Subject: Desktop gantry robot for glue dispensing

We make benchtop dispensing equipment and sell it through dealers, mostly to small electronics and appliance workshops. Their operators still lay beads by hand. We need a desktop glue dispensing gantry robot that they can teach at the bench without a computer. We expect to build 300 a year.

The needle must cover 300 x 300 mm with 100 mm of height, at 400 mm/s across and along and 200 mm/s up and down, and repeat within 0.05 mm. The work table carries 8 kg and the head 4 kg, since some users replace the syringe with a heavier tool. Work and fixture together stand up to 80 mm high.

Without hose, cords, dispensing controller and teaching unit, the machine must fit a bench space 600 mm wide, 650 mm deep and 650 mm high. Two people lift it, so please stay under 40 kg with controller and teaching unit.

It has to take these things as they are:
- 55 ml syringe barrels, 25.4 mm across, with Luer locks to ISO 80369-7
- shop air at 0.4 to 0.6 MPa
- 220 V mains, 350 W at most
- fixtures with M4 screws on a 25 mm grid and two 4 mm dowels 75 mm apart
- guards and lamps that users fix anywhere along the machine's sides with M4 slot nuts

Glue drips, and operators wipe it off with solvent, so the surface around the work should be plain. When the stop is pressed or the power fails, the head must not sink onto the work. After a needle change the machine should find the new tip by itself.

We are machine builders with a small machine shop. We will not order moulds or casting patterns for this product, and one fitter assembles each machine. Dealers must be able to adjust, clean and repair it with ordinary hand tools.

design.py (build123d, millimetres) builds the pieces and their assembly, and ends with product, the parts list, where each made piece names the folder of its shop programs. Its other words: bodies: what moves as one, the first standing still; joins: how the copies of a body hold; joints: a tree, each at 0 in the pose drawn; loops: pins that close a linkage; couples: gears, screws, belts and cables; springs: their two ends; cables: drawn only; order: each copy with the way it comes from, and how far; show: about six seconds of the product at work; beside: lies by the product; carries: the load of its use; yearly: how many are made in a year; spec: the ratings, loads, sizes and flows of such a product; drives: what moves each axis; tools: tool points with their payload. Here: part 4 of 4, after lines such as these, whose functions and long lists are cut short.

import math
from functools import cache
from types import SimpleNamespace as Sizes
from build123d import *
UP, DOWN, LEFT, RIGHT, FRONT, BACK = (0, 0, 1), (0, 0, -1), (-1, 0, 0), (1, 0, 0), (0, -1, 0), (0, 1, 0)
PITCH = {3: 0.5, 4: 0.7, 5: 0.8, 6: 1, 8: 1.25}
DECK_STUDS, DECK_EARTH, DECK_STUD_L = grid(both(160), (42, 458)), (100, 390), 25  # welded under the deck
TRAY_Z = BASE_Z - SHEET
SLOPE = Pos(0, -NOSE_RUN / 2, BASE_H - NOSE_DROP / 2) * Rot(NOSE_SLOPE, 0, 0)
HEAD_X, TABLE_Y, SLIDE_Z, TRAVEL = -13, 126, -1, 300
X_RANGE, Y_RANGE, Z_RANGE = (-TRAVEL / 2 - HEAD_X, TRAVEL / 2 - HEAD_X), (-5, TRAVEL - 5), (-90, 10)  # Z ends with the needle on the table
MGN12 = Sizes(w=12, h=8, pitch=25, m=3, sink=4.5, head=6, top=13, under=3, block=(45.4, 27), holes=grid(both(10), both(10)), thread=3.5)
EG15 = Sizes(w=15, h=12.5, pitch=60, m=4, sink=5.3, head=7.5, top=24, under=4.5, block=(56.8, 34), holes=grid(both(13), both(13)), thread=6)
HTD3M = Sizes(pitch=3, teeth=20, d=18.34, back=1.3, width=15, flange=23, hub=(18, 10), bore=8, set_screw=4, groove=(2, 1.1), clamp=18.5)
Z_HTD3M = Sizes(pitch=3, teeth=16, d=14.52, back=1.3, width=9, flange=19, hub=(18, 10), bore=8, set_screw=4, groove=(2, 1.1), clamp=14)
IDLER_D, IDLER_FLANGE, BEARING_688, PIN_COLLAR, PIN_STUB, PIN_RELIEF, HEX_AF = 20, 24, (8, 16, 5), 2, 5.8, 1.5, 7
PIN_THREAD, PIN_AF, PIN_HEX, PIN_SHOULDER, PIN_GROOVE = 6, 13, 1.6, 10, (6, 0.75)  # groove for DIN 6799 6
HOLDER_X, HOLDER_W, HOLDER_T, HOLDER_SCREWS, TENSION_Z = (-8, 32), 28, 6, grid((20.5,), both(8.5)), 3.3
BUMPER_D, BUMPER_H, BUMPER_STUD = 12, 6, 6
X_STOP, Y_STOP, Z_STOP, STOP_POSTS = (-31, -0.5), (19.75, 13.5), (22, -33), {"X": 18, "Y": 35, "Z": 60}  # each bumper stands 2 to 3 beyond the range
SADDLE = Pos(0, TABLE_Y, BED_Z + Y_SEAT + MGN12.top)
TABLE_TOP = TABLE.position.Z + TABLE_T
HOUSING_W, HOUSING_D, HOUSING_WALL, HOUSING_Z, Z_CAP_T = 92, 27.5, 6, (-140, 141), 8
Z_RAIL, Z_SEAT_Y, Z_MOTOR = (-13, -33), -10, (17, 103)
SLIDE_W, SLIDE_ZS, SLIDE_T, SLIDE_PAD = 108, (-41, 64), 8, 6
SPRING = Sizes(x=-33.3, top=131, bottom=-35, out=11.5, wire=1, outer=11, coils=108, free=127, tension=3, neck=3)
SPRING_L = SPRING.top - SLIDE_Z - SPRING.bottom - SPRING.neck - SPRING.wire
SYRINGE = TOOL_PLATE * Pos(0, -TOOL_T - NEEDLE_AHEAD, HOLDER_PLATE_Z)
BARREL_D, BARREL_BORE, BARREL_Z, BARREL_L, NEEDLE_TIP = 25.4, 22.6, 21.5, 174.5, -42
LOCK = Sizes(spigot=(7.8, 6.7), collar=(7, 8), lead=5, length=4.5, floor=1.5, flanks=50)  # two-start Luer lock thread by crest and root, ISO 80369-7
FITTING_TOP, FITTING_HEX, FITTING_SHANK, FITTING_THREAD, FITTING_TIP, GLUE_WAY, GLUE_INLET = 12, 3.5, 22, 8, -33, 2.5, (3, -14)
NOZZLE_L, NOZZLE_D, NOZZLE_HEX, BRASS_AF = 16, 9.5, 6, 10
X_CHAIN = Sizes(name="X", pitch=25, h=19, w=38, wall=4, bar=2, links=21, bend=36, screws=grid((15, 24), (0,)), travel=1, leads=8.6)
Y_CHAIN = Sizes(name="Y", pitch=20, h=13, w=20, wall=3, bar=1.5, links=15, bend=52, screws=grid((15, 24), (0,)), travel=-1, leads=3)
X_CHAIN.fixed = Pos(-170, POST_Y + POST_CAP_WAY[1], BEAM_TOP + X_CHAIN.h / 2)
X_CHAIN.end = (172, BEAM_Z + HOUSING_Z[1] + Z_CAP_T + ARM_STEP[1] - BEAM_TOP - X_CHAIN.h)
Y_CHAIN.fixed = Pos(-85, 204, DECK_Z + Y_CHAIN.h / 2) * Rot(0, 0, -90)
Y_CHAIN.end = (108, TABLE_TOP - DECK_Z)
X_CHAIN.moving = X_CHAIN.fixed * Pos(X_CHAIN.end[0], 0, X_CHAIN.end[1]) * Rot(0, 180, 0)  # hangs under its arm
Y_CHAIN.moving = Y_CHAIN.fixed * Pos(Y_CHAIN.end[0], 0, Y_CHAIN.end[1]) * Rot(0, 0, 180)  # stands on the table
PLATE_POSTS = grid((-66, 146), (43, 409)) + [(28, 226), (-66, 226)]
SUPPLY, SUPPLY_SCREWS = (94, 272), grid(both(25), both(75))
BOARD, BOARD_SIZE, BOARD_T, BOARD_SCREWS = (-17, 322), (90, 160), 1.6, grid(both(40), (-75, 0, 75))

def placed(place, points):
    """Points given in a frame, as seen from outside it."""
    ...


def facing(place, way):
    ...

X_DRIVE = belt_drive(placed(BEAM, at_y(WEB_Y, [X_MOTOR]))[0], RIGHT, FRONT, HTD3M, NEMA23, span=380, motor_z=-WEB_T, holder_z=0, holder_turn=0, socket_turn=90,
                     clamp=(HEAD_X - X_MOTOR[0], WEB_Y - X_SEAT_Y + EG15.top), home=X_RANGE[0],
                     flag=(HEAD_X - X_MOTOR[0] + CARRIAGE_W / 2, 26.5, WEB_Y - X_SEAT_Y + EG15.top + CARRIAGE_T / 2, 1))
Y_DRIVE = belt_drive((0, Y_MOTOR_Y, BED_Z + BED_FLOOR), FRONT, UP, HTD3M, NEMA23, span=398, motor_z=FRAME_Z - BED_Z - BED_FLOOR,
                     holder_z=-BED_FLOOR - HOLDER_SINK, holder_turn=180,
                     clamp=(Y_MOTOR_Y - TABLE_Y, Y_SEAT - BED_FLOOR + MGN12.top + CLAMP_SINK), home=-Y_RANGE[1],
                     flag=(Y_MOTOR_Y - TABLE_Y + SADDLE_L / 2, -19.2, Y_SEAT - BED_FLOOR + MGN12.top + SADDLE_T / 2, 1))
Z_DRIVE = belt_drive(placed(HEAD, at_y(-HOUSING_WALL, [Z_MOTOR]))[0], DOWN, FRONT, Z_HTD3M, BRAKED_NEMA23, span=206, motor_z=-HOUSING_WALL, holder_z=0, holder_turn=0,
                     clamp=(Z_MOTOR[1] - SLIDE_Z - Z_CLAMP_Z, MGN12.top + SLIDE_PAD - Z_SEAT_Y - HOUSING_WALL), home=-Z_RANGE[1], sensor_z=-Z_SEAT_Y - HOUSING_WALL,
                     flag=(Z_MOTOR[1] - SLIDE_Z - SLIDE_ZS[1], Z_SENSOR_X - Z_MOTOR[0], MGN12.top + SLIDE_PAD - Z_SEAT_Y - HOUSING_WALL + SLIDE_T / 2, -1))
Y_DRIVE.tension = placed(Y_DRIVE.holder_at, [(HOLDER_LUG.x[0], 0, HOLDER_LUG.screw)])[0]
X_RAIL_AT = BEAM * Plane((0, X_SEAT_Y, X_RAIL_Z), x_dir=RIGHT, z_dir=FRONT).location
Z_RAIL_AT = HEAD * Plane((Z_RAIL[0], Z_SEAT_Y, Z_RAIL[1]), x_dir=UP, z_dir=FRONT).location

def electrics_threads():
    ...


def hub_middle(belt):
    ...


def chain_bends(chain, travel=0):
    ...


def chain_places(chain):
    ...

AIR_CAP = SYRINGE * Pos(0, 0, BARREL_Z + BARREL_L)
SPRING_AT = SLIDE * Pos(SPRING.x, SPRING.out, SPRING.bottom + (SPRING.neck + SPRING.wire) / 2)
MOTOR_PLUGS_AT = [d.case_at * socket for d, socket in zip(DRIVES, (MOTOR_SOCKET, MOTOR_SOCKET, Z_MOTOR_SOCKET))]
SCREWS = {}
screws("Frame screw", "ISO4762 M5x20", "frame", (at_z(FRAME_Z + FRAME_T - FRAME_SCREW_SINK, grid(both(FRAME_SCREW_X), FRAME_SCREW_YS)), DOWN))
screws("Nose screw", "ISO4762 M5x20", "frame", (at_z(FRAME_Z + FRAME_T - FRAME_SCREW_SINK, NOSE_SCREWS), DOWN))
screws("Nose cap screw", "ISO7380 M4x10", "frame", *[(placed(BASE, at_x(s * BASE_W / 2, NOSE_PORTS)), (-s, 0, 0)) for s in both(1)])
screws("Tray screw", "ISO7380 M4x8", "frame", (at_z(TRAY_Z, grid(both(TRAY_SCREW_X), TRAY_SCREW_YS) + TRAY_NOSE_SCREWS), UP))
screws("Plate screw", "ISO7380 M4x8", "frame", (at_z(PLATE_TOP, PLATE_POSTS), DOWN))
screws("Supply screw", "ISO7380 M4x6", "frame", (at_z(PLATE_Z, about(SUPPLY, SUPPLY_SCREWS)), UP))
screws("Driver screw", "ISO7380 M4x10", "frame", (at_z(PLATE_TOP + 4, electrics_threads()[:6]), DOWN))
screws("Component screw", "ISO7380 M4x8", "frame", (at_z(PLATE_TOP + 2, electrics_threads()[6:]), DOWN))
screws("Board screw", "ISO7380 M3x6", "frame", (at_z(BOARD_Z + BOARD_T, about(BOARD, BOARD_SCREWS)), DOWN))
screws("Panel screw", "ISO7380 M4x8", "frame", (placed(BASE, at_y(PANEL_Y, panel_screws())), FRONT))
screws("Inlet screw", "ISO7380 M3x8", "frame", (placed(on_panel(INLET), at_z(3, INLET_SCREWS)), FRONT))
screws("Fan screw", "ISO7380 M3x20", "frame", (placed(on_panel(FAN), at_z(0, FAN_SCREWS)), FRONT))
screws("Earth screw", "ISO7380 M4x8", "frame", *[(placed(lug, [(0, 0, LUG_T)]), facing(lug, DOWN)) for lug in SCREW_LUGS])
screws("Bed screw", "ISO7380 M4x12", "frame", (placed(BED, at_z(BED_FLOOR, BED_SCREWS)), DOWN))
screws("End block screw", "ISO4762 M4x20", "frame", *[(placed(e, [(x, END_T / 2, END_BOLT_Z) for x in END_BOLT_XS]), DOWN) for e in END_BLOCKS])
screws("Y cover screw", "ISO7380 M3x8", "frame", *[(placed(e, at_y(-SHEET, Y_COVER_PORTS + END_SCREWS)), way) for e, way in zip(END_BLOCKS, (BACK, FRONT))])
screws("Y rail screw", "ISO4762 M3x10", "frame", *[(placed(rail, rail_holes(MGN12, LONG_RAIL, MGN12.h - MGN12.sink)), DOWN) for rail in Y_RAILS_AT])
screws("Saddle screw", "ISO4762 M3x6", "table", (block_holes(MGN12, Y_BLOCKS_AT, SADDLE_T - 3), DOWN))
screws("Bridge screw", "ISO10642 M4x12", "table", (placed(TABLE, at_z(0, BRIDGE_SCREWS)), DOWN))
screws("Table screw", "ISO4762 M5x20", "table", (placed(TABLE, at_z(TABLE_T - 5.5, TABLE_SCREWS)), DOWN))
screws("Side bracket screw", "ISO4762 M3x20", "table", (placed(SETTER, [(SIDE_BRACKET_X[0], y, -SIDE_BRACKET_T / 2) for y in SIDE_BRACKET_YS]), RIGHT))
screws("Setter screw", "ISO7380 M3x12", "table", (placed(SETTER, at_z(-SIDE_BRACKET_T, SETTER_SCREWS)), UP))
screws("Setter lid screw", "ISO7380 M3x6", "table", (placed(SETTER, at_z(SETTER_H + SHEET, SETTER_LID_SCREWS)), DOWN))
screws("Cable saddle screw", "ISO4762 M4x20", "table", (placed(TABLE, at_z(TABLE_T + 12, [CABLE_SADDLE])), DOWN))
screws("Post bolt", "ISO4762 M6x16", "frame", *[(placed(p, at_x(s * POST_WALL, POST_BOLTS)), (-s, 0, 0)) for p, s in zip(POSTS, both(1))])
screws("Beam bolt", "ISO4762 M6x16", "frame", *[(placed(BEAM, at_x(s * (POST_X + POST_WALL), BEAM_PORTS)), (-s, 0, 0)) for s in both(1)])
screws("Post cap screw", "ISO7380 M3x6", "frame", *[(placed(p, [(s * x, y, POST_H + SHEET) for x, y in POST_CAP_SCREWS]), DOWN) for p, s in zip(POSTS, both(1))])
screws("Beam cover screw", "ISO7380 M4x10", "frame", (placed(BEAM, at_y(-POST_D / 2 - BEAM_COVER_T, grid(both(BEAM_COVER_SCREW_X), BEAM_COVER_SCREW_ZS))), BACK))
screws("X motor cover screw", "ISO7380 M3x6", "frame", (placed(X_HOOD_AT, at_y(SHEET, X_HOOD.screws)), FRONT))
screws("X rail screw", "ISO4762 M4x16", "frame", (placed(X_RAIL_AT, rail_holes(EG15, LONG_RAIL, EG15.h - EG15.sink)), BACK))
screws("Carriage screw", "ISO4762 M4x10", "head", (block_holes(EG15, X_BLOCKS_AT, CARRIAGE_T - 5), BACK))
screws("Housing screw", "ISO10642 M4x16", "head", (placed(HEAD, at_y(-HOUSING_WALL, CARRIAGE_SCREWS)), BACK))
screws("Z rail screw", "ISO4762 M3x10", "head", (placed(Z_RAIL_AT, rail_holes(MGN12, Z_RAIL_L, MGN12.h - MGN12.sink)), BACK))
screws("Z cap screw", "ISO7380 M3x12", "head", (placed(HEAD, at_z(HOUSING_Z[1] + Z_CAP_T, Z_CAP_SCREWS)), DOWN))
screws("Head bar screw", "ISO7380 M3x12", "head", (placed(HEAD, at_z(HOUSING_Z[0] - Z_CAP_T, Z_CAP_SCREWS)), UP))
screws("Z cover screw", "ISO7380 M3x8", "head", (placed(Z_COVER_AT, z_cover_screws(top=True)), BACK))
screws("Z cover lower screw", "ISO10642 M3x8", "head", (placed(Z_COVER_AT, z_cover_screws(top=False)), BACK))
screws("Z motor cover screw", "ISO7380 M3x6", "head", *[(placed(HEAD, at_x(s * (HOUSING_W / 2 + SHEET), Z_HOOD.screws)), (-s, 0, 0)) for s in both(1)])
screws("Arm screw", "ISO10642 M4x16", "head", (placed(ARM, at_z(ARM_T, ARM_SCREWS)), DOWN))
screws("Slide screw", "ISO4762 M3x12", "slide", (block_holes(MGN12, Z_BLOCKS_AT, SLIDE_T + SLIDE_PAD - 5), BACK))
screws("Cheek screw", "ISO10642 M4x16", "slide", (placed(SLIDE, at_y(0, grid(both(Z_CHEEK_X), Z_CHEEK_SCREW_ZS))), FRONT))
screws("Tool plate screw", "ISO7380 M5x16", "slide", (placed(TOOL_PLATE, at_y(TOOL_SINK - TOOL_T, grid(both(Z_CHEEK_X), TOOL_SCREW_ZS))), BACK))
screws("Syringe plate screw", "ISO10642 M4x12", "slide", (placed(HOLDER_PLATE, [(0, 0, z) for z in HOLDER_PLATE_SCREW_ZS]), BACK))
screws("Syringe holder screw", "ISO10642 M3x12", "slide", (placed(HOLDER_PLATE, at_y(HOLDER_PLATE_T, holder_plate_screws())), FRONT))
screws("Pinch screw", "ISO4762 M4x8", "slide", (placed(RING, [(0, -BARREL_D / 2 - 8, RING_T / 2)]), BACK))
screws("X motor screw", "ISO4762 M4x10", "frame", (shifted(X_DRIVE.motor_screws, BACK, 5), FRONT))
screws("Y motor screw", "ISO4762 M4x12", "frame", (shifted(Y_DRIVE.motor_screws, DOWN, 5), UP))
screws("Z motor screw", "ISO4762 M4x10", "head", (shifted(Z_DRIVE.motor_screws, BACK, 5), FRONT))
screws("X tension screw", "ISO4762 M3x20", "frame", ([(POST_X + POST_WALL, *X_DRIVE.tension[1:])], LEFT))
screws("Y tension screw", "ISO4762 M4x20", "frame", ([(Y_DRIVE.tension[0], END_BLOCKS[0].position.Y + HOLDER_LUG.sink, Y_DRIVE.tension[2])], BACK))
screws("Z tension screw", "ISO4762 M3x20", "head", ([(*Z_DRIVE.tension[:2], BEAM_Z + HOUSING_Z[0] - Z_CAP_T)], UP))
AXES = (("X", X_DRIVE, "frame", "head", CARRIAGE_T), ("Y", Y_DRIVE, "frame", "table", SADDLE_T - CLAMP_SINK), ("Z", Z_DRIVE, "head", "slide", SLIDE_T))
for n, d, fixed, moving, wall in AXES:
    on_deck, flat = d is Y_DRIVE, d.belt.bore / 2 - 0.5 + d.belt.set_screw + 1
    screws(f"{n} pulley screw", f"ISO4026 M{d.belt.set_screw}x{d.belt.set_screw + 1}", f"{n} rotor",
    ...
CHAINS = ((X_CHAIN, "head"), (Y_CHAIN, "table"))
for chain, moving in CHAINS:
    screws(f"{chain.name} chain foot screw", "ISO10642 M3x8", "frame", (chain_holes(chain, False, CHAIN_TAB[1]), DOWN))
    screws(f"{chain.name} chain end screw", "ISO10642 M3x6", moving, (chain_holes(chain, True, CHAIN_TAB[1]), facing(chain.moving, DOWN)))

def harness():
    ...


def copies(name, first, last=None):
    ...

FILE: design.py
def of(axis, name):
    """The copy of a drive part on that axis: X and Y share their pieces, Z has its own."""
    return f"Z {name.lower()}-1" if axis == "Z" else f"{name}-{'XY'.index(axis) + 1}"


def each(axis, name, count=1):
    first = "XYZ".index(axis) * count + 1
    return copies(name, first, first + count - 1)


def made(material, finish, *names, **more):
    return {name: {"folder": name.lower().replace(" ", "_"), "material": material, "finish": finish, **more} for name in names}


def unit(name, parts):
    """A bought unit: each of its parts with finish, material, grams and threads."""
    return {part: {"bought": name, **dict(zip(("finish", "material", "grams", "threads"), facts))} for part, facts in parts.items()}


def thread(d, start, end, male=False, pitch=None):
    return {"male": male, "d": d, "pitch": pitch or PITCH[d], "from": start, "to": end}


def tapped(m, spots, top, bottom):
    return [thread(m, (*s, top), (*s, bottom)) for s in spots]


def fine(d, length, male=False):
    return [thread(d, (0, 0, 0), (0, 0, length), male, 1)]


def block_threads(guide):
    return tapped(guide.m, guide.holes, guide.top, guide.top - guide.thread)


def hub_threads(belt):
    return [thread(belt.set_screw, *[(r * x, r * y, hub_middle(belt)) for r in (belt.hub[0] / 2, belt.bore / 2)]) for x, y in ((1, 0), (0, 1))]


def put(what, way, travel=40, **more):
    return {"put": [what] if isinstance(what, str) else what, "from": way, "travel": travel, **more}


def twist_on(what, rise):
    """Screwed into its Luer lock by the last turn."""
    return {"put": what, "path": [[0, 0, math.copysign(LOCK.lead, rise)], [0, 0, rise]], "lead": LOCK.lead, "at": tuple(SYRINGE.position)}


def drive_in(*names):
    """One step for the screws of each name that come from one side."""
    steps = []
    for name in names:
        kind, sides = SCREWS[name], {}
        for k, (_, out) in enumerate(kind.spots):
            sides.setdefault(tuple(round(v) for v in out), []).append(f"{name}-{k + 1}")
        steps += [put(some, out, kind.shape[2] + 25) for out, some in sides.items()]
    return steps


def group(name, steps, way, travel=60):
    return [{"group": name, "steps": steps}, put("@" + name, way, travel)]


def holder_of(axis):
    return {"X": "Idler holder-1", "Y": "Y idler holder-1", "Z": "Idler holder-2"}[axis]


def fit_drive(n, d):
    """Motor with pulley, idler on its holder, sensor and belt; the toothed plate joins the belt's ends, and the clamp is drawn down over them."""
    inner, outer = each(n, "Bearing inner ring", 2), each(n, "Bearing outer ring", 2)
    motor = [of(n, "Stepper motor"), of(n, "Stepper rotor"), *["Z brake-1"] * bool(d.motor.brake)]
    wheel = group(f"{n} idler wheel", [put(of(n, "Idler"), d.out), put([inner[0], outer[0]], d.into), put(of(n, "Idler spacer"), d.out),
                                       put([inner[1], outer[1]], d.out)], d.out)
    return [*group(f"{n} motor", [put(motor, d.into), put(of(n, "Pulley"), d.out), *drive_in(f"{n} pulley screw")], d.into, 110),
            *drive_in(f"{n} motor screw"), put(of(n, "Stepper plug"), facing(MOTOR_PLUGS_AT["XYZ".index(n)], UP), 15),
            *group(f"{n} tensioner", [put(holder_of(n), d.out), put(of(n, "Idler pin"), d.out), *wheel, put(each(n, "E-clip"), facing(d.idler_at, LEFT))], d.out),
            *drive_in(f"{n} holder screw"), put(each(n, "Home sensor") + each(n, "Home sensor plug"), d.out), *drive_in(f"{n} sensor screw"),
            {"put": [f"{n} belt-1"], "in_place": "threaded"},
            put(of(n, "Clamp plate"), d.out), put(of(n, "Belt clamp"), d.out), *drive_in(f"{n} clamp plate screw")]


def earth(first, last, way, fastener, count=None):
    """Toothed washers, lugs, and the nuts or screws that hold them."""
    return [put(copies("Earth washer", first, last), way), put(copies("Earth lug", first, last), way), put(copies(fastener, *(count or (first, last))), way)]


def fit_chain(chain):
    n = chain.name
    return [put(f"{n} chain foot-1", UP, 20), *drive_in(f"{n} chain foot screw")]


def lay_chain(chain):
    return [{"put": [link], "in_place": "opened"} for link in copies(f"{chain.name} chain link", chain.links)]


def chain_joints(chain):
    n = chain.name
    return [{"name": f"{n} chain {k + 1}", "type": "hinge", "on": f"{n} link {k}" if k else "frame", "moves": f"{n} link {k + 1}", "at": tuple(place.position),
             "axis": facing(place, FRONT), "range": [-bend - 0.5 if k else 0, chain.bend - bend], "limp": True} for k, (place, bend) in enumerate(zip(chain_places(chain), chain_bends(chain)))]


def job(*targets):
    steps, here = [], (0, 0, 0)
    for *target, seconds in targets:
        count = max(1, math.ceil(max(abs(b - a) for a, b in zip(here[:2], target)) / 6))
        for k in range(1, count + 1):
            move = {n: a + (b - a) * k / count for n, a, b in zip("XYZ", here, target)}
            for chain, _ in CHAINS:
                move |= {f"{chain.name} chain {i + 1}": b - a for i, (a, b) in enumerate(zip(chain.rest, chain_bends(chain, move[chain.name])))}
            steps.append({"move": move, "seconds": seconds / count, "steady": count > 1})
        here = target
    return steps


for chain, _ in CHAINS:
    chain.rest = chain_bends(chain)
BEAD_Z = Z_RANGE[0] + 0.5

SILVER, WHITE, BLACK, NYLON = "aluminium", "#e6e6ea anodised aluminium", "black plastic", ("#26262a plastic", "PA6")
PLUG_BODY = ("white plastic", "PA6")
BUMPER_THREAD = thread(4, (0, 0, 0), (0, 0, -BUMPER_STUD), male=True)
GX16_SOCKET, GX16_RING = [thread(16, (0, 0, -8), (0, 0, 7), True, 1)], [thread(16, (0, 0, 2), (0, 0, 7), False, 1)]  # M16x1 on both sides of the flange
DISPENSER = unit("time-pressure dispensing controller 0.7 MPa with regulator, gauge, valve and timer", {
    "Dispenser case": ("#c9c9c6 paint", "steel", 400), "Dispenser front": ("#14479c paint", "aluminium", 95), "Dispenser panel": ("#d9d8d4 plastic", "ABS", 19),
    "Dispenser gauge": ("#c2c1bc plastic", "ABS", 3), "Dispenser pointer": (BLACK, "ABS"), "Dispenser pressure knob": ("#8b8b88 plastic", "ABS", 10),
    "Dispenser vacuum knob": (BLACK, "ABS"), "Dispenser collar": ("chrome", "brass"), "Dispenser outlet": ("#2b3f94 plastic", "ABS"),
    "Dispenser display": ("#1c0d0d plastic", "PC"), "Dispenser key": (BLACK, "ABS"), "Dispenser shot key": ("#d5281f plastic", "ABS"),
    "Dispenser power key": ("#17a858 plastic", "ABS"), "Dispenser regulator": (SILVER, "aluminium", 60), "Dispenser valve": (SILVER, "aluminium", 70),
    "Dispenser transformer": ("brass", "steel", 200), "Dispenser timer": ("#8a4a2a plastic", "ABS", 20)})
TEACH_PENDANT = unit("teach pendant with screen and keypad, RS-232", {
    "Pendant case": ("#55585c plastic", "ABS", 230), "Pendant front": ("#929ba3 plastic", "ABS", 60), "Pendant bezel": ("white plastic", "ABS"),
    "Pendant screen": ("#1d2024 plastic", "PC"), "Pendant keypad": ("#cfdde2 plastic", "PC")})
DISPENSER_PARTS = [f"{name}-1" for name in DISPENSER] + ["Dispenser collar-2", *copies("Dispenser key", 2, 3)]
PENDANT_PARTS = [f"{name}-1" for name in TEACH_PENDANT]

BODIES = {
    "frame": [],
    "table": [*copies("Y guide block", 4), "Y saddle-1", "Saddle bridge-1", "Table-1", "Side bracket-1", "Setter block-1", "Needle sensor-1", "Setter lid-1",
              "Needle sensor plug-1", "Sensor pad-1", "Cable saddle-1", "Home flag-1", "Y chain end-1"],
    "head": [*copies("X guide block", 2), "X carriage-1", *copies("Dowel", 2), "Z housing-1", "Z cap-1", "Lower head bar-1", "Z cover-1", "Z motor cover-1",
             "Chain arm-1", "Z rail-1", "Spring post-1", "Z spring-1", "X home flag-1", "X chain end-1", "Grommet-3", "Z stop post-1", "Z brake-1", "Z brake plug-1"],
    "slide": [*copies("Z guide block", 2), "Z slide-1", *copies("Z cheek", 2), "Spring post-2", "Home flag-2", "Tool plate-1", "Syringe plate-1", "Syringe clamp-1",
              "Outlet block-1", "Outlet fitting-1", "Nozzle-1", "Needle-1", "Syringe barrel-1", "Syringe piston-1", "Air cap-1", "Cap O-ring-1"],
    **{f"{c.name} link {k}": [f"{c.name} chain link-{k}"] for c, _ in CHAINS for k in range(1, c.links + 1)},
}
for n, d, fixed, moving, _ in AXES:
    BODIES[fixed] += [of(n, "Stepper motor"), of(n, "Idler pin"), of(n, "Idler spacer"), f"{n} belt-1", holder_of(n), *each(n, "E-clip"), *each(n, "Home sensor"),
                      *each(n, "Bearing inner ring", 2), *each(n, "Bumper", 2), *each(n, "Home sensor plug"), of(n, "Stepper plug")]
    BODIES[moving] += [of(n, "Belt clamp"), of(n, "Clamp plate")]
    BODIES[f"{n} rotor"] = [of(n, "Stepper rotor"), of(n, "Pulley")]
    BODIES[f"{n} idler"] = [of(n, "Idler"), *each(n, "Bearing outer ring", 2)]
for name, kind in SCREWS.items():
    BODIES[kind.body] += copies(name, len(kind.spots))

product = {
    "name": "Desktop glue dispensing gantry robot",
    "yearly": 300,
    "pieces": {
        **made("aluminium 6063-T6", WHITE, "Right side member", "Left side member", "Nose", "Y bed", "Y cover", "Left post", "Right post", "Beam", "Beam cover", "Z cover"),
        **made("aluminium 6063-T6", WHITE, "Z housing", threads=[thread(4, (SPRING.x, -HOUSING_WALL, SPRING.top), (SPRING.x, 0, SPRING.top))]),
        **made("aluminium 6061-T6", SILVER, "Frame plate", "Y end plate", "Y saddle", "Saddle bridge", "Table", "X carriage", "Z cap", "Lower head bar", "Chain arm",
               "Z cheek", "Tool plate", "Syringe plate", "Syringe clamp", "Outlet block", "Idler", "Z idler", "Clamp plate", "Z clamp plate"),
        **made("aluminium 7075-T6", SILVER, "Belt clamp", "Z belt clamp"),
        **made("aluminium 6061-T6", SILVER, "Z slide", threads=[thread(4, (SPRING.x, 0, SPRING.bottom), (SPRING.x, -SLIDE_T, SPRING.bottom))]),
        **made("aluminium 6061-T6", SILVER, "Idler holder", "Y idler holder", threads=tapped(PIN_THREAD, [(0, 0)], HOLDER_T, 0)),
        **made("aluminium 6061-T6", "#66666a anodised aluminium", "Setter block"),
        **made("aluminium 6061-T6", "black anodised aluminium", "Side bracket"),
        **made("aluminium 5052-H32", WHITE, "Nose cap", "Y end cap", "Left post cap", "Right post cap", "X motor cover", "Z motor cover", "Setter lid"),
        **made("stainless steel 304", "stainless steel", "Deck", "Home flag", "X home flag"),
        **made("steel DC01", "#dcdce0 paint", "Tray", "Rear panel"),
        **made("galvanised steel DX51D", "zinc steel", "Electrics plate"),
        **made("free-cutting steel 11SMnPb30", "blackened steel", "Idler pin", "Z idler pin", threads=[thread(PIN_THREAD, (0, 0, -PIN_RELIEF), (0, 0, -PIN_STUB), male=True)]),
        **made("free-cutting steel 11SMnPb30", "blackened steel", "Spring post", threads=[thread(4, (0, 0, -PIN_RELIEF), (0, 0, -PIN_STUB), male=True)]),
        **made("brass C360", "brass", "Outlet fitting", threads=[thread(6, (0, 0, FITTING_THREAD - FITTING_SHANK), (0, 0, -FITTING_SHANK), male=True)]),
        **made("brass C360", "brass", "Nozzle", threads=[thread(6, (0, 0, 0), (0, 0, -NOZZLE_HEX))]),
        **made("spring steel", "blackened steel", "Z spring"),
        **made("FR4", "green", "Motion board"),
        **{name: {"bought": kind.size, "finish": "zinc steel"} for name, kind in SCREWS.items()},
        **{name: {"bought": size} for name, size in {
            "Bearing inner ring": "BEARING 688", "Bearing outer ring": "BEARING 688", "E-clip": "DIN6799 6", "Dowel": "ISO2338 3x12", "Earth stud": "STUD M4x12",
            "Frame dowel": "ISO2338 4x12", "Earth nut": "ISO4032 M4", "Panel nut": "ISO4032 M3", "Clinch nut": "CLINCH M4",
            "Plate standoff": "STANDOFF M4x8", "Board standoff": "STANDOFF M3x8", "Cap O-ring": "ORING 19.4x2"}.items()},
        **unit("NEMA 23 stepper motor 57 x 56, 1.8 deg, 3 A, 1.2 N m", {
            "Stepper motor": ("black paint", "steel", 540), "Stepper rotor": ("steel", "steel", 190), "Stepper plug": PLUG_BODY}),
        **unit("NEMA 23 stepper motor 57 x 56, 1.8 deg, 3 A, 1.2 N m, with spring-applied brake 1 N m, 24 V 5 W", {
            "Z stepper motor": ("black paint", "steel", 540), "Z stepper rotor": ("steel", "steel", 210), "Z brake": ("blackened steel", "steel", 350),
            "Z stepper plug": PLUG_BODY, "Z brake plug": PLUG_BODY}),
        **unit("timing pulley HTD 3M, 20 teeth, bore 8", {"Pulley": (SILVER, "aluminium", 15, hub_threads(HTD3M))}),
        **unit("timing pulley HTD 3M, 16 teeth, bore 8", {"Z pulley": (SILVER, "aluminium", 9, hub_threads(Z_HTD3M))}),
        # The belts' teeth ride on the plain idlers; at these pitch lengths each holder stands near the middle of its slots
        **unit("toothed belt HTD 3M x 15, 3 mm pitch, 825 long", {"X belt": ("black rubber", "rubber", 28)}),
        **unit("toothed belt HTD 3M x 15, 3 mm pitch, 861 long", {"Y belt": ("black rubber", "rubber", 30)}),
        **unit("toothed belt HTD 3M x 9, 3 mm pitch, 471 long", {"Z belt": ("black rubber", "rubber", 10)}),
        **unit("profile rail guide EGH15CA, 440 long, two blocks", {"X rail": ("steel", "steel", 560), "X guide block": ("steel", "steel", 170, block_threads(EG15))}),
        **unit("profile rail guide MGN12H, 440 long, two blocks", {"Y rail": ("steel", "steel", 286), "Y guide block": ("steel", "steel", 54, block_threads(MGN12))}),
        **unit("profile rail guide MGN12H, 210 long, two blocks", {"Z rail": ("steel", "steel", 137), "Z guide block": ("steel", "steel", 54, block_threads(MGN12))}),
        **unit("slotted optical home switch 24 V, NPN, slot 5", {"Home sensor": (BLACK, "PC", 3), "Home sensor plug": PLUG_BODY}),
        **unit("cross-beam optical needle sensor 24 V, NPN", {"Needle sensor": (BLACK, "PC", 10), "Needle sensor plug": PLUG_BODY}),
        **unit("polyurethane buffer 12 x 6, 90 Shore A, with M4 stud", {"Bumper": ("black rubber", "TPU", 2, [BUMPER_THREAD])}),
        **{f"{n} stop post": {"bought": f"hexagon spacer M4 x {length}, male and female", "finish": "zinc steel", "material": "steel",
                              "threads": [BUMPER_THREAD, *tapped(4, [(0, 0)], length, length - 8)]} for n, length in STOP_POSTS.items()},
        **unit("rubber grommet for a 15 mm hole", {"Grommet": ("black rubber", "rubber")}),
        **unit("insulating cable bush 20 x 36", {"Harness bush": NYLON}),
        **unit("insulating cable bush 16 x 6", {"Beam bush": NYLON}),
        **unit("foam pad 22 x 22 x 1.5", {"Sensor pad": ("black rubber", "foam")}),
        **unit("screw-down cable clip for 3 mm cable", {"Cable saddle": ("#d8d8d8 plastic", "PA6")}),
        **unit("cable chain link 15 x 30, pitch 25, R40", {"X chain link": NYLON}),
        **unit("end bracket with pins for cable chain 15 x 30", {"X chain foot": NYLON}),
        **unit("end bracket with bores for cable chain 15 x 30", {"X chain end": NYLON}),
        **unit("cable chain link 10 x 14, pitch 20, R23", {"Y chain link": NYLON}),
        **unit("end bracket with pins for cable chain 10 x 14", {"Y chain foot": NYLON}),
        **unit("end bracket with bores for cable chain 10 x 14", {"Y chain end": NYLON}),
        **unit("spacer sleeve 8.1 x 10.5 x 8", {"Idler spacer": ("steel", "steel")}),
        **unit("spacer sleeve 8.1 x 10.5 x 2", {"Z idler spacer": ("steel", "steel")}),
        **unit("machine foot 48 with rubber pad and M8 stud", {"Foot": (BLACK, "PA6", 55, [thread(8, (0, 0, TRAY_Z), (0, 0, TRAY_Z + 14), male=True)])}),
        **unit("stainless push button 19 mm, 24 V 2 A", {"Push button": ("stainless steel", "stainless steel", 22, fine(19, -20, male=True))}),
        **unit("panel nut M19x1", {"Button nut": ("chrome", "brass", 3, fine(19, 3))}),
        **unit("panel nut M16x1", {"Socket nut": ("chrome", "brass", 3, fine(16, 3))}),
        **unit("mounting nut M16x1", {"Stop nut": ("chrome", "brass", 3, fine(16, 3))}),
        **unit("emergency stop button 16 mm, two NC contacts, 24 V 3 A", {"Stop switch": (BLACK, "PA6", 12, fine(16, -14, male=True)), "Stop button": ("#ee2233 plastic", "ABS", 7)}),
        **unit("two-pole rocker switch KCD4, 250 V 16 A", {"Mains switch": (BLACK, "PA6", 13), "Mains rocker": ("#b5101a plastic", "PC", 2)}),
        **unit("D-sub socket, 9 pins", {"Pendant socket shell": ("chrome", "steel", 4), "Pendant socket": ("#3d8fd1 plastic", "PA6", 3)}),
        **unit("D-sub socket, 37 pins", {"IO socket shell": ("chrome", "steel", 10), "IO socket": ("white plastic", "PA6", 10)}),
        **unit("D-sub jack screw M3", {"Jack screw": ("steel", "steel", 0.9, [thread(3, (0, 0, 0), (0, 0, -6), male=True)])}),
        **unit("round connector GX16, 2 pins, 5 A", {"Round socket": ("chrome", "zinc", 9, GX16_SOCKET), "Trigger plug": ("chrome", "zinc", 14, GX16_RING)}),
        **unit("round connector GX16, 3 pins, 5 A", {"Guard socket": ("chrome", "zinc", 9, GX16_SOCKET), "Guard link plug": ("chrome", "zinc", 14, GX16_RING)}),
        **unit("mains inlet IEC C14 with fuse, 250 V 4 A", {"Mains inlet": (BLACK, "PA6", 20)}),
        **unit("stainless weld stud M4 x 25", {"Deck stud": ("stainless steel", "stainless steel 304", 2.2, [thread(4, (0, 0, 1), (0, 0, DECK_STUD_L), male=True)])}),
        **unit("serrated flange nut M4", {"Deck nut": ("zinc steel", "steel", 1.3, tapped(4, [(0, 0)], 0, 4.5))}),
        **unit("ring terminal M4", {"Earth lug": ("brass", "brass")}),
        **unit("toothed lock washer DIN 6798 A 4.3", {"Earth washer": ("zinc steel", "steel")}),
        **unit("blade fuse block, 2 ways, 32 V, with fuses of 10 A and 3 A", {"Fuse block": (BLACK, "PA6", 25)}),
        **unit("fan 60 x 15, 24 V 2 W", {"Fan": (BLACK, "PA6", 35)}),
        **unit("enclosed power supply 220 V to 24 V, 14.6 A 350 W", {"Power supply": (SILVER, "aluminium", 760, tapped(4, SUPPLY_SCREWS, 0, 5))}),
        **unit("microstep driver DM542, 24 V 4.2 A", {"Stepper driver": ("black paint", "aluminium", 260)}),
        **unit("mains filter 250 V 6 A", {"Mains filter": ("zinc steel", "steel", 120), "Filter terminal": (BLACK, "PA6")}),
        **unit("power relay, coil 24 V, contact 30 A", {"Stop relay": (BLACK, "PA6", 35)}),
        **unit("barrier terminal strip, 6 poles, 25 A, with jumpers", {"Terminal strip": (BLACK, "PA6", 50), "Drive rail jumper": ("brass", "brass"), "Return jumper": ("brass", "brass")}),
        **unit("syringe barrel 55 ml with piston, Luer lock", {"Syringe barrel": ("#121218 plastic", "PP", 17), "Syringe piston": ("white plastic", "HDPE")}),
        **unit("syringe adapter head 55 ml for 6 mm hose", {"Air cap": ("#12875a plastic", "acetal (POM)")}),
        **unit("dispensing needle 19 G, Luer lock hub", {"Needle": ("#9a9088 plastic", "PP", 0.4)}),
        **unit("D-sub plug, 9 pins, moulded on the pendant's lead", {"Pendant plug": (BLACK, "PVC", 20)}),
        **DISPENSER,
        **TEACH_PENDANT,
    },
    "bodies": BODIES,
    "joins": [
        # Self-clinching stud, standoffs and nuts: the sheet flows into their grooves
        ["Earth stud-1", "Rear panel-1", "press"],
        *[[c, "Tray-1", "press"] for c in copies("Plate standoff", len(PLATE_POSTS))],
        *[[c, "Electrics plate-1", "press"] for c in copies("Board standoff", len(BOARD_SCREWS)) + copies("Clinch nut", len(electrics_threads()))],
        # Capacitor-discharge stud welds, which leave the deck's face unmarked
        *[[c, "Deck-1", "weld"] for c in copies("Deck stud", len(DECK_STUDS) + 1)],
        *[[c, "X carriage-1", "press"] for c in copies("Dowel", 2)],
        *[[c, seat, "press"] for k, seat in enumerate(("Frame plate-1", "Left side member-1", "Right side member-1", "Beam-1", "Beam-1"))
          for c in copies("Frame dowel", 2 * k + 1, 2 * k + 2)],
        *[[c, of(n, "Idler"), "press"] for n in "XYZ" for c in each(n, "Bearing outer ring", 2)],
        ["Mains switch-1", "Nose-1", "snap"],
        ["Needle-1", "Outlet fitting-1", "press"], ["Syringe barrel-1", "Outlet fitting-1", "press"],
        ["Pendant case-1", "Dispenser case-1", "rests"],
        ["Harness bush-1", "Left side member-1", "press"], ["Beam bush-1", "Left post-1", "press"], ["Beam bush-2", "Beam-1", "press"],
    ],
    "joints": [
        {"name": "X", "type": "slide", "on": "frame", "moves": "head", "at": placed(X_RAIL_AT, [(HEAD_X, 0, EG15.h)])[0], "axis": RIGHT, "range": X_RANGE},
        {"name": "Y", "type": "slide", "on": "frame", "moves": "table", "at": tuple(SADDLE.position), "axis": BACK, "range": Y_RANGE},
        {"name": "Z", "type": "slide", "on": "head", "moves": "slide", "at": placed(Z_RAIL_AT, [(SLIDE_Z - Z_RAIL[1], 0, MGN12.h)])[0], "axis": UP, "range": Z_RANGE},
        *[{"name": f"{n} {wheel}", "type": "hinge", "on": fixed, "moves": f"{n} {wheel}", "at": tuple(place.position), "axis": d.out}
          for n, d, fixed, *_ in AXES for wheel, place in (("rotor", d.motor_at), ("idler", d.idler_at))],
        *chain_joints(X_CHAIN), *chain_joints(Y_CHAIN),
    ],
    "loops": [{"between": [f"{c.name} link {c.links}", body], "at": tuple(c.moving.position), "axis": facing(c.fixed, FRONT)} for c, body in CHAINS],
    # A rotor that turns right-handed about its shaft draws the clamp toward the motor: toward -X, +Y and +Z
    "couples": [couple for (n, d, *_), toward_motor in zip(AXES, (-1, 1, 1)) for couple in (
        {"follows": f"{n} rotor", "drive": n, "ratio": toward_motor * 360 / (d.belt.teeth * d.belt.pitch), "between": [of(n, "Pulley"), of(n, "Belt clamp")], "belt": f"{n} belt-1"},
        {"follows": f"{n} idler", "drive": f"{n} rotor", "between": [of(n, "Idler"), of(n, "Pulley")], "belt": f"{n} belt-1"})],
    "springs": [{"copy": "Z spring-1", "from": ["slide", tuple(SPRING_AT.position)], "to": ["head", placed(SPRING_AT, [(0, 0, SPRING_L)])[0]]}],

    # Rated: the belt's pull at full speed (0.57 N m at 400 rpm, 0.8 N m at 250 rpm). Peak: holding torque over the pulley's pitch radius
    # Each strand is set to over half the rated pull, so that none goes slack: 32 N on X and Y, 60 N on Z
    # On the shafts that is 64 N at 22 to 23 from the flange, and on Z 120 N at 20: 55 MPa in the shaft, and 200 N on a front bearing 608 (C 3.3 kN)
    "drives": [{"joint": n, "by": [of(n, "Stepper motor"), of(n, "Stepper rotor")], "rated": rated, "peak": peak, "speed": speed, "brake": bool(d.motor.brake)}
               for (n, d, *_), (rated, peak, speed) in zip(AXES, ((60, 120, 400), (60, 120, 400), (105, 150, 200)))],
    "tools": [{"on": "Needle-1", "at": placed(SYRINGE, [(0, 0, NEEDLE_TIP)])[0], "payload_kg": 4}, {"on": "Table-1", "at": (0, TABLE_Y, TABLE_TOP), "payload_kg": 8}],
    # 220 V, 1.6 A: fused inlet - two-pole rocker - filter - power supply.
    # Earth: inlet - stud in the rear panel - supply, frame plate, nose and right side member; frame plate - deck. Each lug has a toothed washer and a bare pad.
    # 24 V, 1 A: supply (14.6 A) - fuse 3 A - terminal strip - motion board, and from it to fan, sensors, relay coil and brake.
    # 24 V switched, 8 A: supply - fuse 10 A - stop relay - strip - three drivers, each with a feed and a return of 1.5 mm2; two jumpers link the strip's poles.
    # 5 V, 0.5 A and 3.3 V, 0.1 A are made on the board, for the drivers' inputs, the pendant and the logic.
    # Y motor (3 A): driver 1, four cores inside the base. X motor (3 A): driver 2, up the left post into the beam.
    # Z motor (3 A): driver 3, up the left post and through the upper chain. Each driver has a step, direction and enable lead from the board.
    # Z brake (0.2 A): two cores from the board, beside the motor's lead. It opens only while the drivers are enabled and the switched rail is over 21 V.
    # Home sensors: three cores each to the board, beside their motors' leads. Needle sensor: four cores through the table's chain.
    # Motor, brake and sensor leads are plugged at both ends. The small plugs pass every bush, grommet and chain; motor leads go in by their ferruled ends.
    # Stop button: four cores to the board. One contact, in series with the guard socket, feeds relay coil, brake and trigger; the other feeds the drivers' step inputs.
    # The board reads both contacts, the guard and, by a third core to the relay, the switched rail, so that a welded relay is found. A link plug stands in for a guard.
    # Buttons, pendant socket, rear sockets and fan: one lead each to a keyed plug of the board. The first round socket is a floating contact that triggers the dispenser.
    "cables": harness(),
    # Set screws, motor, rail and block screws, idler pins, spring posts and stops go in with medium thread lock, which is not listed
    "order": [
        {"put": ["Right side member-1", "Left side member-1"]}, put(copies("Frame dowel", 3, 4), LEFT), put(copies("Frame dowel", 5, 6), RIGHT),
        *earth(4, 4, UP, "Earth screw", (1, 1)), put("Frame plate-1", UP), *drive_in("Frame screw"), put(copies("Frame dowel", 2), UP),
        *group("nose", [
            put("Nose-1", FRONT), put(copies("Push button", 3), facing(SLOPE, UP)), put(["Stop switch-1", "Stop button-1"], facing(SLOPE, UP)),
            put([*copies("Button nut", 3), "Stop nut-1"], facing(SLOPE, DOWN)), put(["Mains switch-1", "Mains rocker-1"], FRONT),
            put(["Pendant socket shell-1", "Pendant socket-1"], FRONT), put(copies("Jack screw", 2), FRONT),
            put("Nose cap-1", LEFT), put("Nose cap-2", RIGHT), *drive_in("Nose cap screw")], FRONT),
        *drive_in("Nose screw"), *earth(5, 7, DOWN, "Earth screw", (2, 4)),
        *group("deck", [put("Deck-1", UP), put(copies("Deck stud", len(DECK_STUDS) + 1), DOWN)], UP),
        put(copies("Deck nut", len(DECK_STUDS)), DOWN), *earth(3, 3, DOWN, "Earth nut"), put("Grommet-1", UP),
        *group("Y guide", [put("Y bed-1", UP), put(copies("Y rail", 2), UP), *drive_in("Y rail screw"),
                           put(["Y guide block-2", "Y guide block-4"], FRONT, 220), put(["Y guide block-1", "Y guide block-3"], FRONT, 180)], UP),
        *drive_in("Bed screw"),
        *fit_drive("Y", Y_DRIVE),
        *group("saddle", [put("Y saddle-1", UP), put("Home flag-1", FRONT), *drive_in("Y flag screw")], UP), *drive_in("Saddle screw", "Y clamp screw"),
        *group("front end", [put("Y end plate-1", UP), put("Y stop post-1", BACK), put("Bumper-3", BACK)], UP),
        *group("rear end", [put("Y end plate-2", UP), put("Bumper-4", FRONT)], UP),
        *drive_in("End block screw", "Y tension screw"), *fit_chain(Y_CHAIN),
        put("Left post-1", LEFT), drive_in("Post bolt")[0], put(["Harness bush-1", "Beam bush-1"], RIGHT, 45),
        *group("beam", [
            put("Beam-1", UP), put(copies("Frame dowel", 7, 8), LEFT), put(copies("Frame dowel", 9, 10), RIGHT), put("Beam bush-2", BACK),
            put("X rail-1", FRONT), *drive_in("X rail screw"), put("X guide block-1", LEFT, 230), put("X guide block-2", RIGHT, 260), *fit_drive("X", X_DRIVE),
            *group("carriage", [put("X carriage-1", FRONT), put(copies("Dowel", 2), FRONT), put("X home flag-1", RIGHT), *drive_in("X flag screw")], FRONT),
            *drive_in("Carriage screw", "X clamp screw"), *fit_chain(X_CHAIN)], RIGHT),
        drive_in("Beam bolt")[0], put("Right post-1", RIGHT), drive_in("Post bolt")[1], drive_in("Beam bolt")[1], *drive_in("X tension screw"),
        *[{"put": [f"{name}-{k}"], "path": [[inward_by, 0, 0], [0, -40, 0]]} for name in ("X stop post", "Bumper") for k, inward_by in ((1, 8), (2, -8))],
        put("X motor cover-1", BACK), put("Beam cover-1", FRONT), put(["Left post cap-1", "Right post cap-1"], UP), put("Grommet-2", UP),
        *drive_in("X motor cover screw", "Beam cover screw", "Post cap screw"),
        put("Z housing-1", FRONT), *drive_in("Housing screw"), put("Z rail-1", FRONT),
        *drive_in("Z rail screw"), put("Z guide block-1", UP, 220), put("Z guide block-2", UP, 150),
        *fit_drive("Z", Z_DRIVE), put("Z brake plug-1", FRONT, 15), put("Spring post-1", FRONT),
        *group("slide", [put("Z slide-1", FRONT), put(copies("Z cheek", 2), FRONT), put("Spring post-2", BACK), put("Home flag-2", UP), *drive_in("Cheek screw", "Z flag screw")], FRONT),
        *drive_in("Slide screw", "Z clamp screw"), put("Z spring-1", UP, 200),  # hooked on below, then stretched to the upper post
        *group("top end", [put("Z cap-1", UP), put("Z stop post-1", DOWN), put("Bumper-5", DOWN)], UP, 80),
        *group("bottom end", [put("Lower head bar-1", DOWN), put("Bumper-6", UP)], DOWN),
        *drive_in("Z cap screw", "Head bar screw", "Z tension screw"),
        put("Z cover-1", FRONT), put("Z motor cover-1", BACK, 120), put("Grommet-3", UP), *drive_in("Z cover screw", "Z cover lower screw", "Z motor cover screw"),
        *group("chain arm", [put("Chain arm-1", UP), put("X chain end-1", DOWN), *drive_in("X chain end screw")], UP), *drive_in("Arm screw"), *lay_chain(X_CHAIN),
        # The tray is the service door: the leads are plugged in while it stands below the base, and their spare length is not drawn
        *group("electrics", [
            put("Tray-1", DOWN), put(copies("Plate standoff", len(PLATE_POSTS)), DOWN),
            *group("electrics plate", [
                put("Electrics plate-1", UP), put(copies("Board standoff", len(BOARD_SCREWS)) + copies("Clinch nut", len(electrics_threads())), DOWN),
                put(["Power supply-1", *copies("Stepper driver", 3), "Stop relay-1", "Motion board-1"], UP),
                put(["Mains filter-1", *copies("Filter terminal", 4)], UP), put(["Terminal strip-1", "Drive rail jumper-1", "Return jumper-1"], UP),
                put("Fuse block-1", UP), *drive_in("Supply screw", "Driver screw", "Component screw", "Board screw")], UP),
            *drive_in("Plate screw")], DOWN),
        *drive_in("Tray screw"), put(copies("Foot", 4), DOWN),
        *group("rear panel", [
            put("Rear panel-1", BACK), put(["Earth stud-1", "Mains inlet-1", *copies("Round socket", 2), "Guard socket-1"], BACK), put(["IO socket shell-1", "IO socket-1"], BACK),
            put(copies("Jack screw", 3, 4), BACK), put(["Fan-1", *copies("Socket nut", 3)], FRONT), *earth(1, 1, FRONT, "Earth nut"), *drive_in("Inlet screw", "Fan screw"),
            put(copies("Panel nut", 8), FRONT), *earth(2, 2, FRONT, "Earth nut")], BACK),
        *drive_in("Panel screw"),
        put("Saddle bridge-1", UP), *drive_in("Bridge screw"), put("Table-1", UP), *drive_in("Table screw"),
        put("Y cover-1", FRONT, 490), put("Y end cap-1", FRONT), put("Y end cap-2", BACK), *drive_in("Y cover screw"),
        *group("needle setter", [put("Setter block-1", UP), put("Sensor pad-1", UP), put(["Needle sensor-1", "Needle sensor plug-1"], UP), put("Setter lid-1", UP),
                                 *drive_in("Setter lid screw"), put("Side bracket-1", DOWN), *drive_in("Setter screw")], LEFT),
        *drive_in("Side bracket screw"), put(["Y chain end-1", "Cable saddle-1"], UP), *drive_in("Y chain end screw", "Cable saddle screw"), *lay_chain(Y_CHAIN),
        put("Tool plate-1", FRONT), *drive_in("Tool plate screw"),
        *group("syringe holder", [put("Syringe plate-1", FRONT), put(["Syringe clamp-1", "Outlet block-1"], FRONT), *drive_in("Syringe holder screw"),
                                  put("Outlet fitting-1", UP, 110), put("Nozzle-1", DOWN)], FRONT),
        *drive_in("Syringe plate screw"), twist_on(["Syringe barrel-1", "Syringe piston-1"], 260), *drive_in("Pinch screw"), twist_on(["Needle-1"], -20),
        {"group": "air cap", "steps": [put("Air cap-1", UP), put("Cap O-ring-1", DOWN)]},
        put("@air cap", UP, turn={"at": tuple(AIR_CAP.position), "axis": UP, "angle": 90}),
        put(DISPENSER_PARTS, LEFT), put(PENDANT_PARTS, UP), put(["Trigger plug-1", "Guard link plug-1", "Pendant plug-1"], BACK),
    ],
    "show": job((0, 0, 10, 0.3), (-37, 146, 10, 0.8), (-37, 146, BEAD_Z, 0.6), (73, 146, BEAD_Z, 0.7), (73, 226, BEAD_Z, 0.5), (-37, 226, BEAD_Z, 0.7), (-37, 146, BEAD_Z, 0.5),
                (-37, 146, 0, 0.5), (X_RANGE[1], 73, 0, 0.8), (0, 0, 0, 0.7)),
    "carries": [{"on": ["Table-1"], "newtons": 80}, {"on": ["Tool plate-1"], "newtons": 40}],
    "beside": [*DISPENSER_PARTS, *PENDANT_PARTS, "Pendant plug-1"],
    "spec": {"grams": 36200, "volts": 220, "watts": 350,
             "flows": [{"of": "glue", "bar": 6, "bore": 0.5, **dict(zip(("in", "out"), placed(SYRINGE, [(0, 0, BARREL_Z + 20), (0, 0, NEEDLE_TIP + 1)])))}]},
}
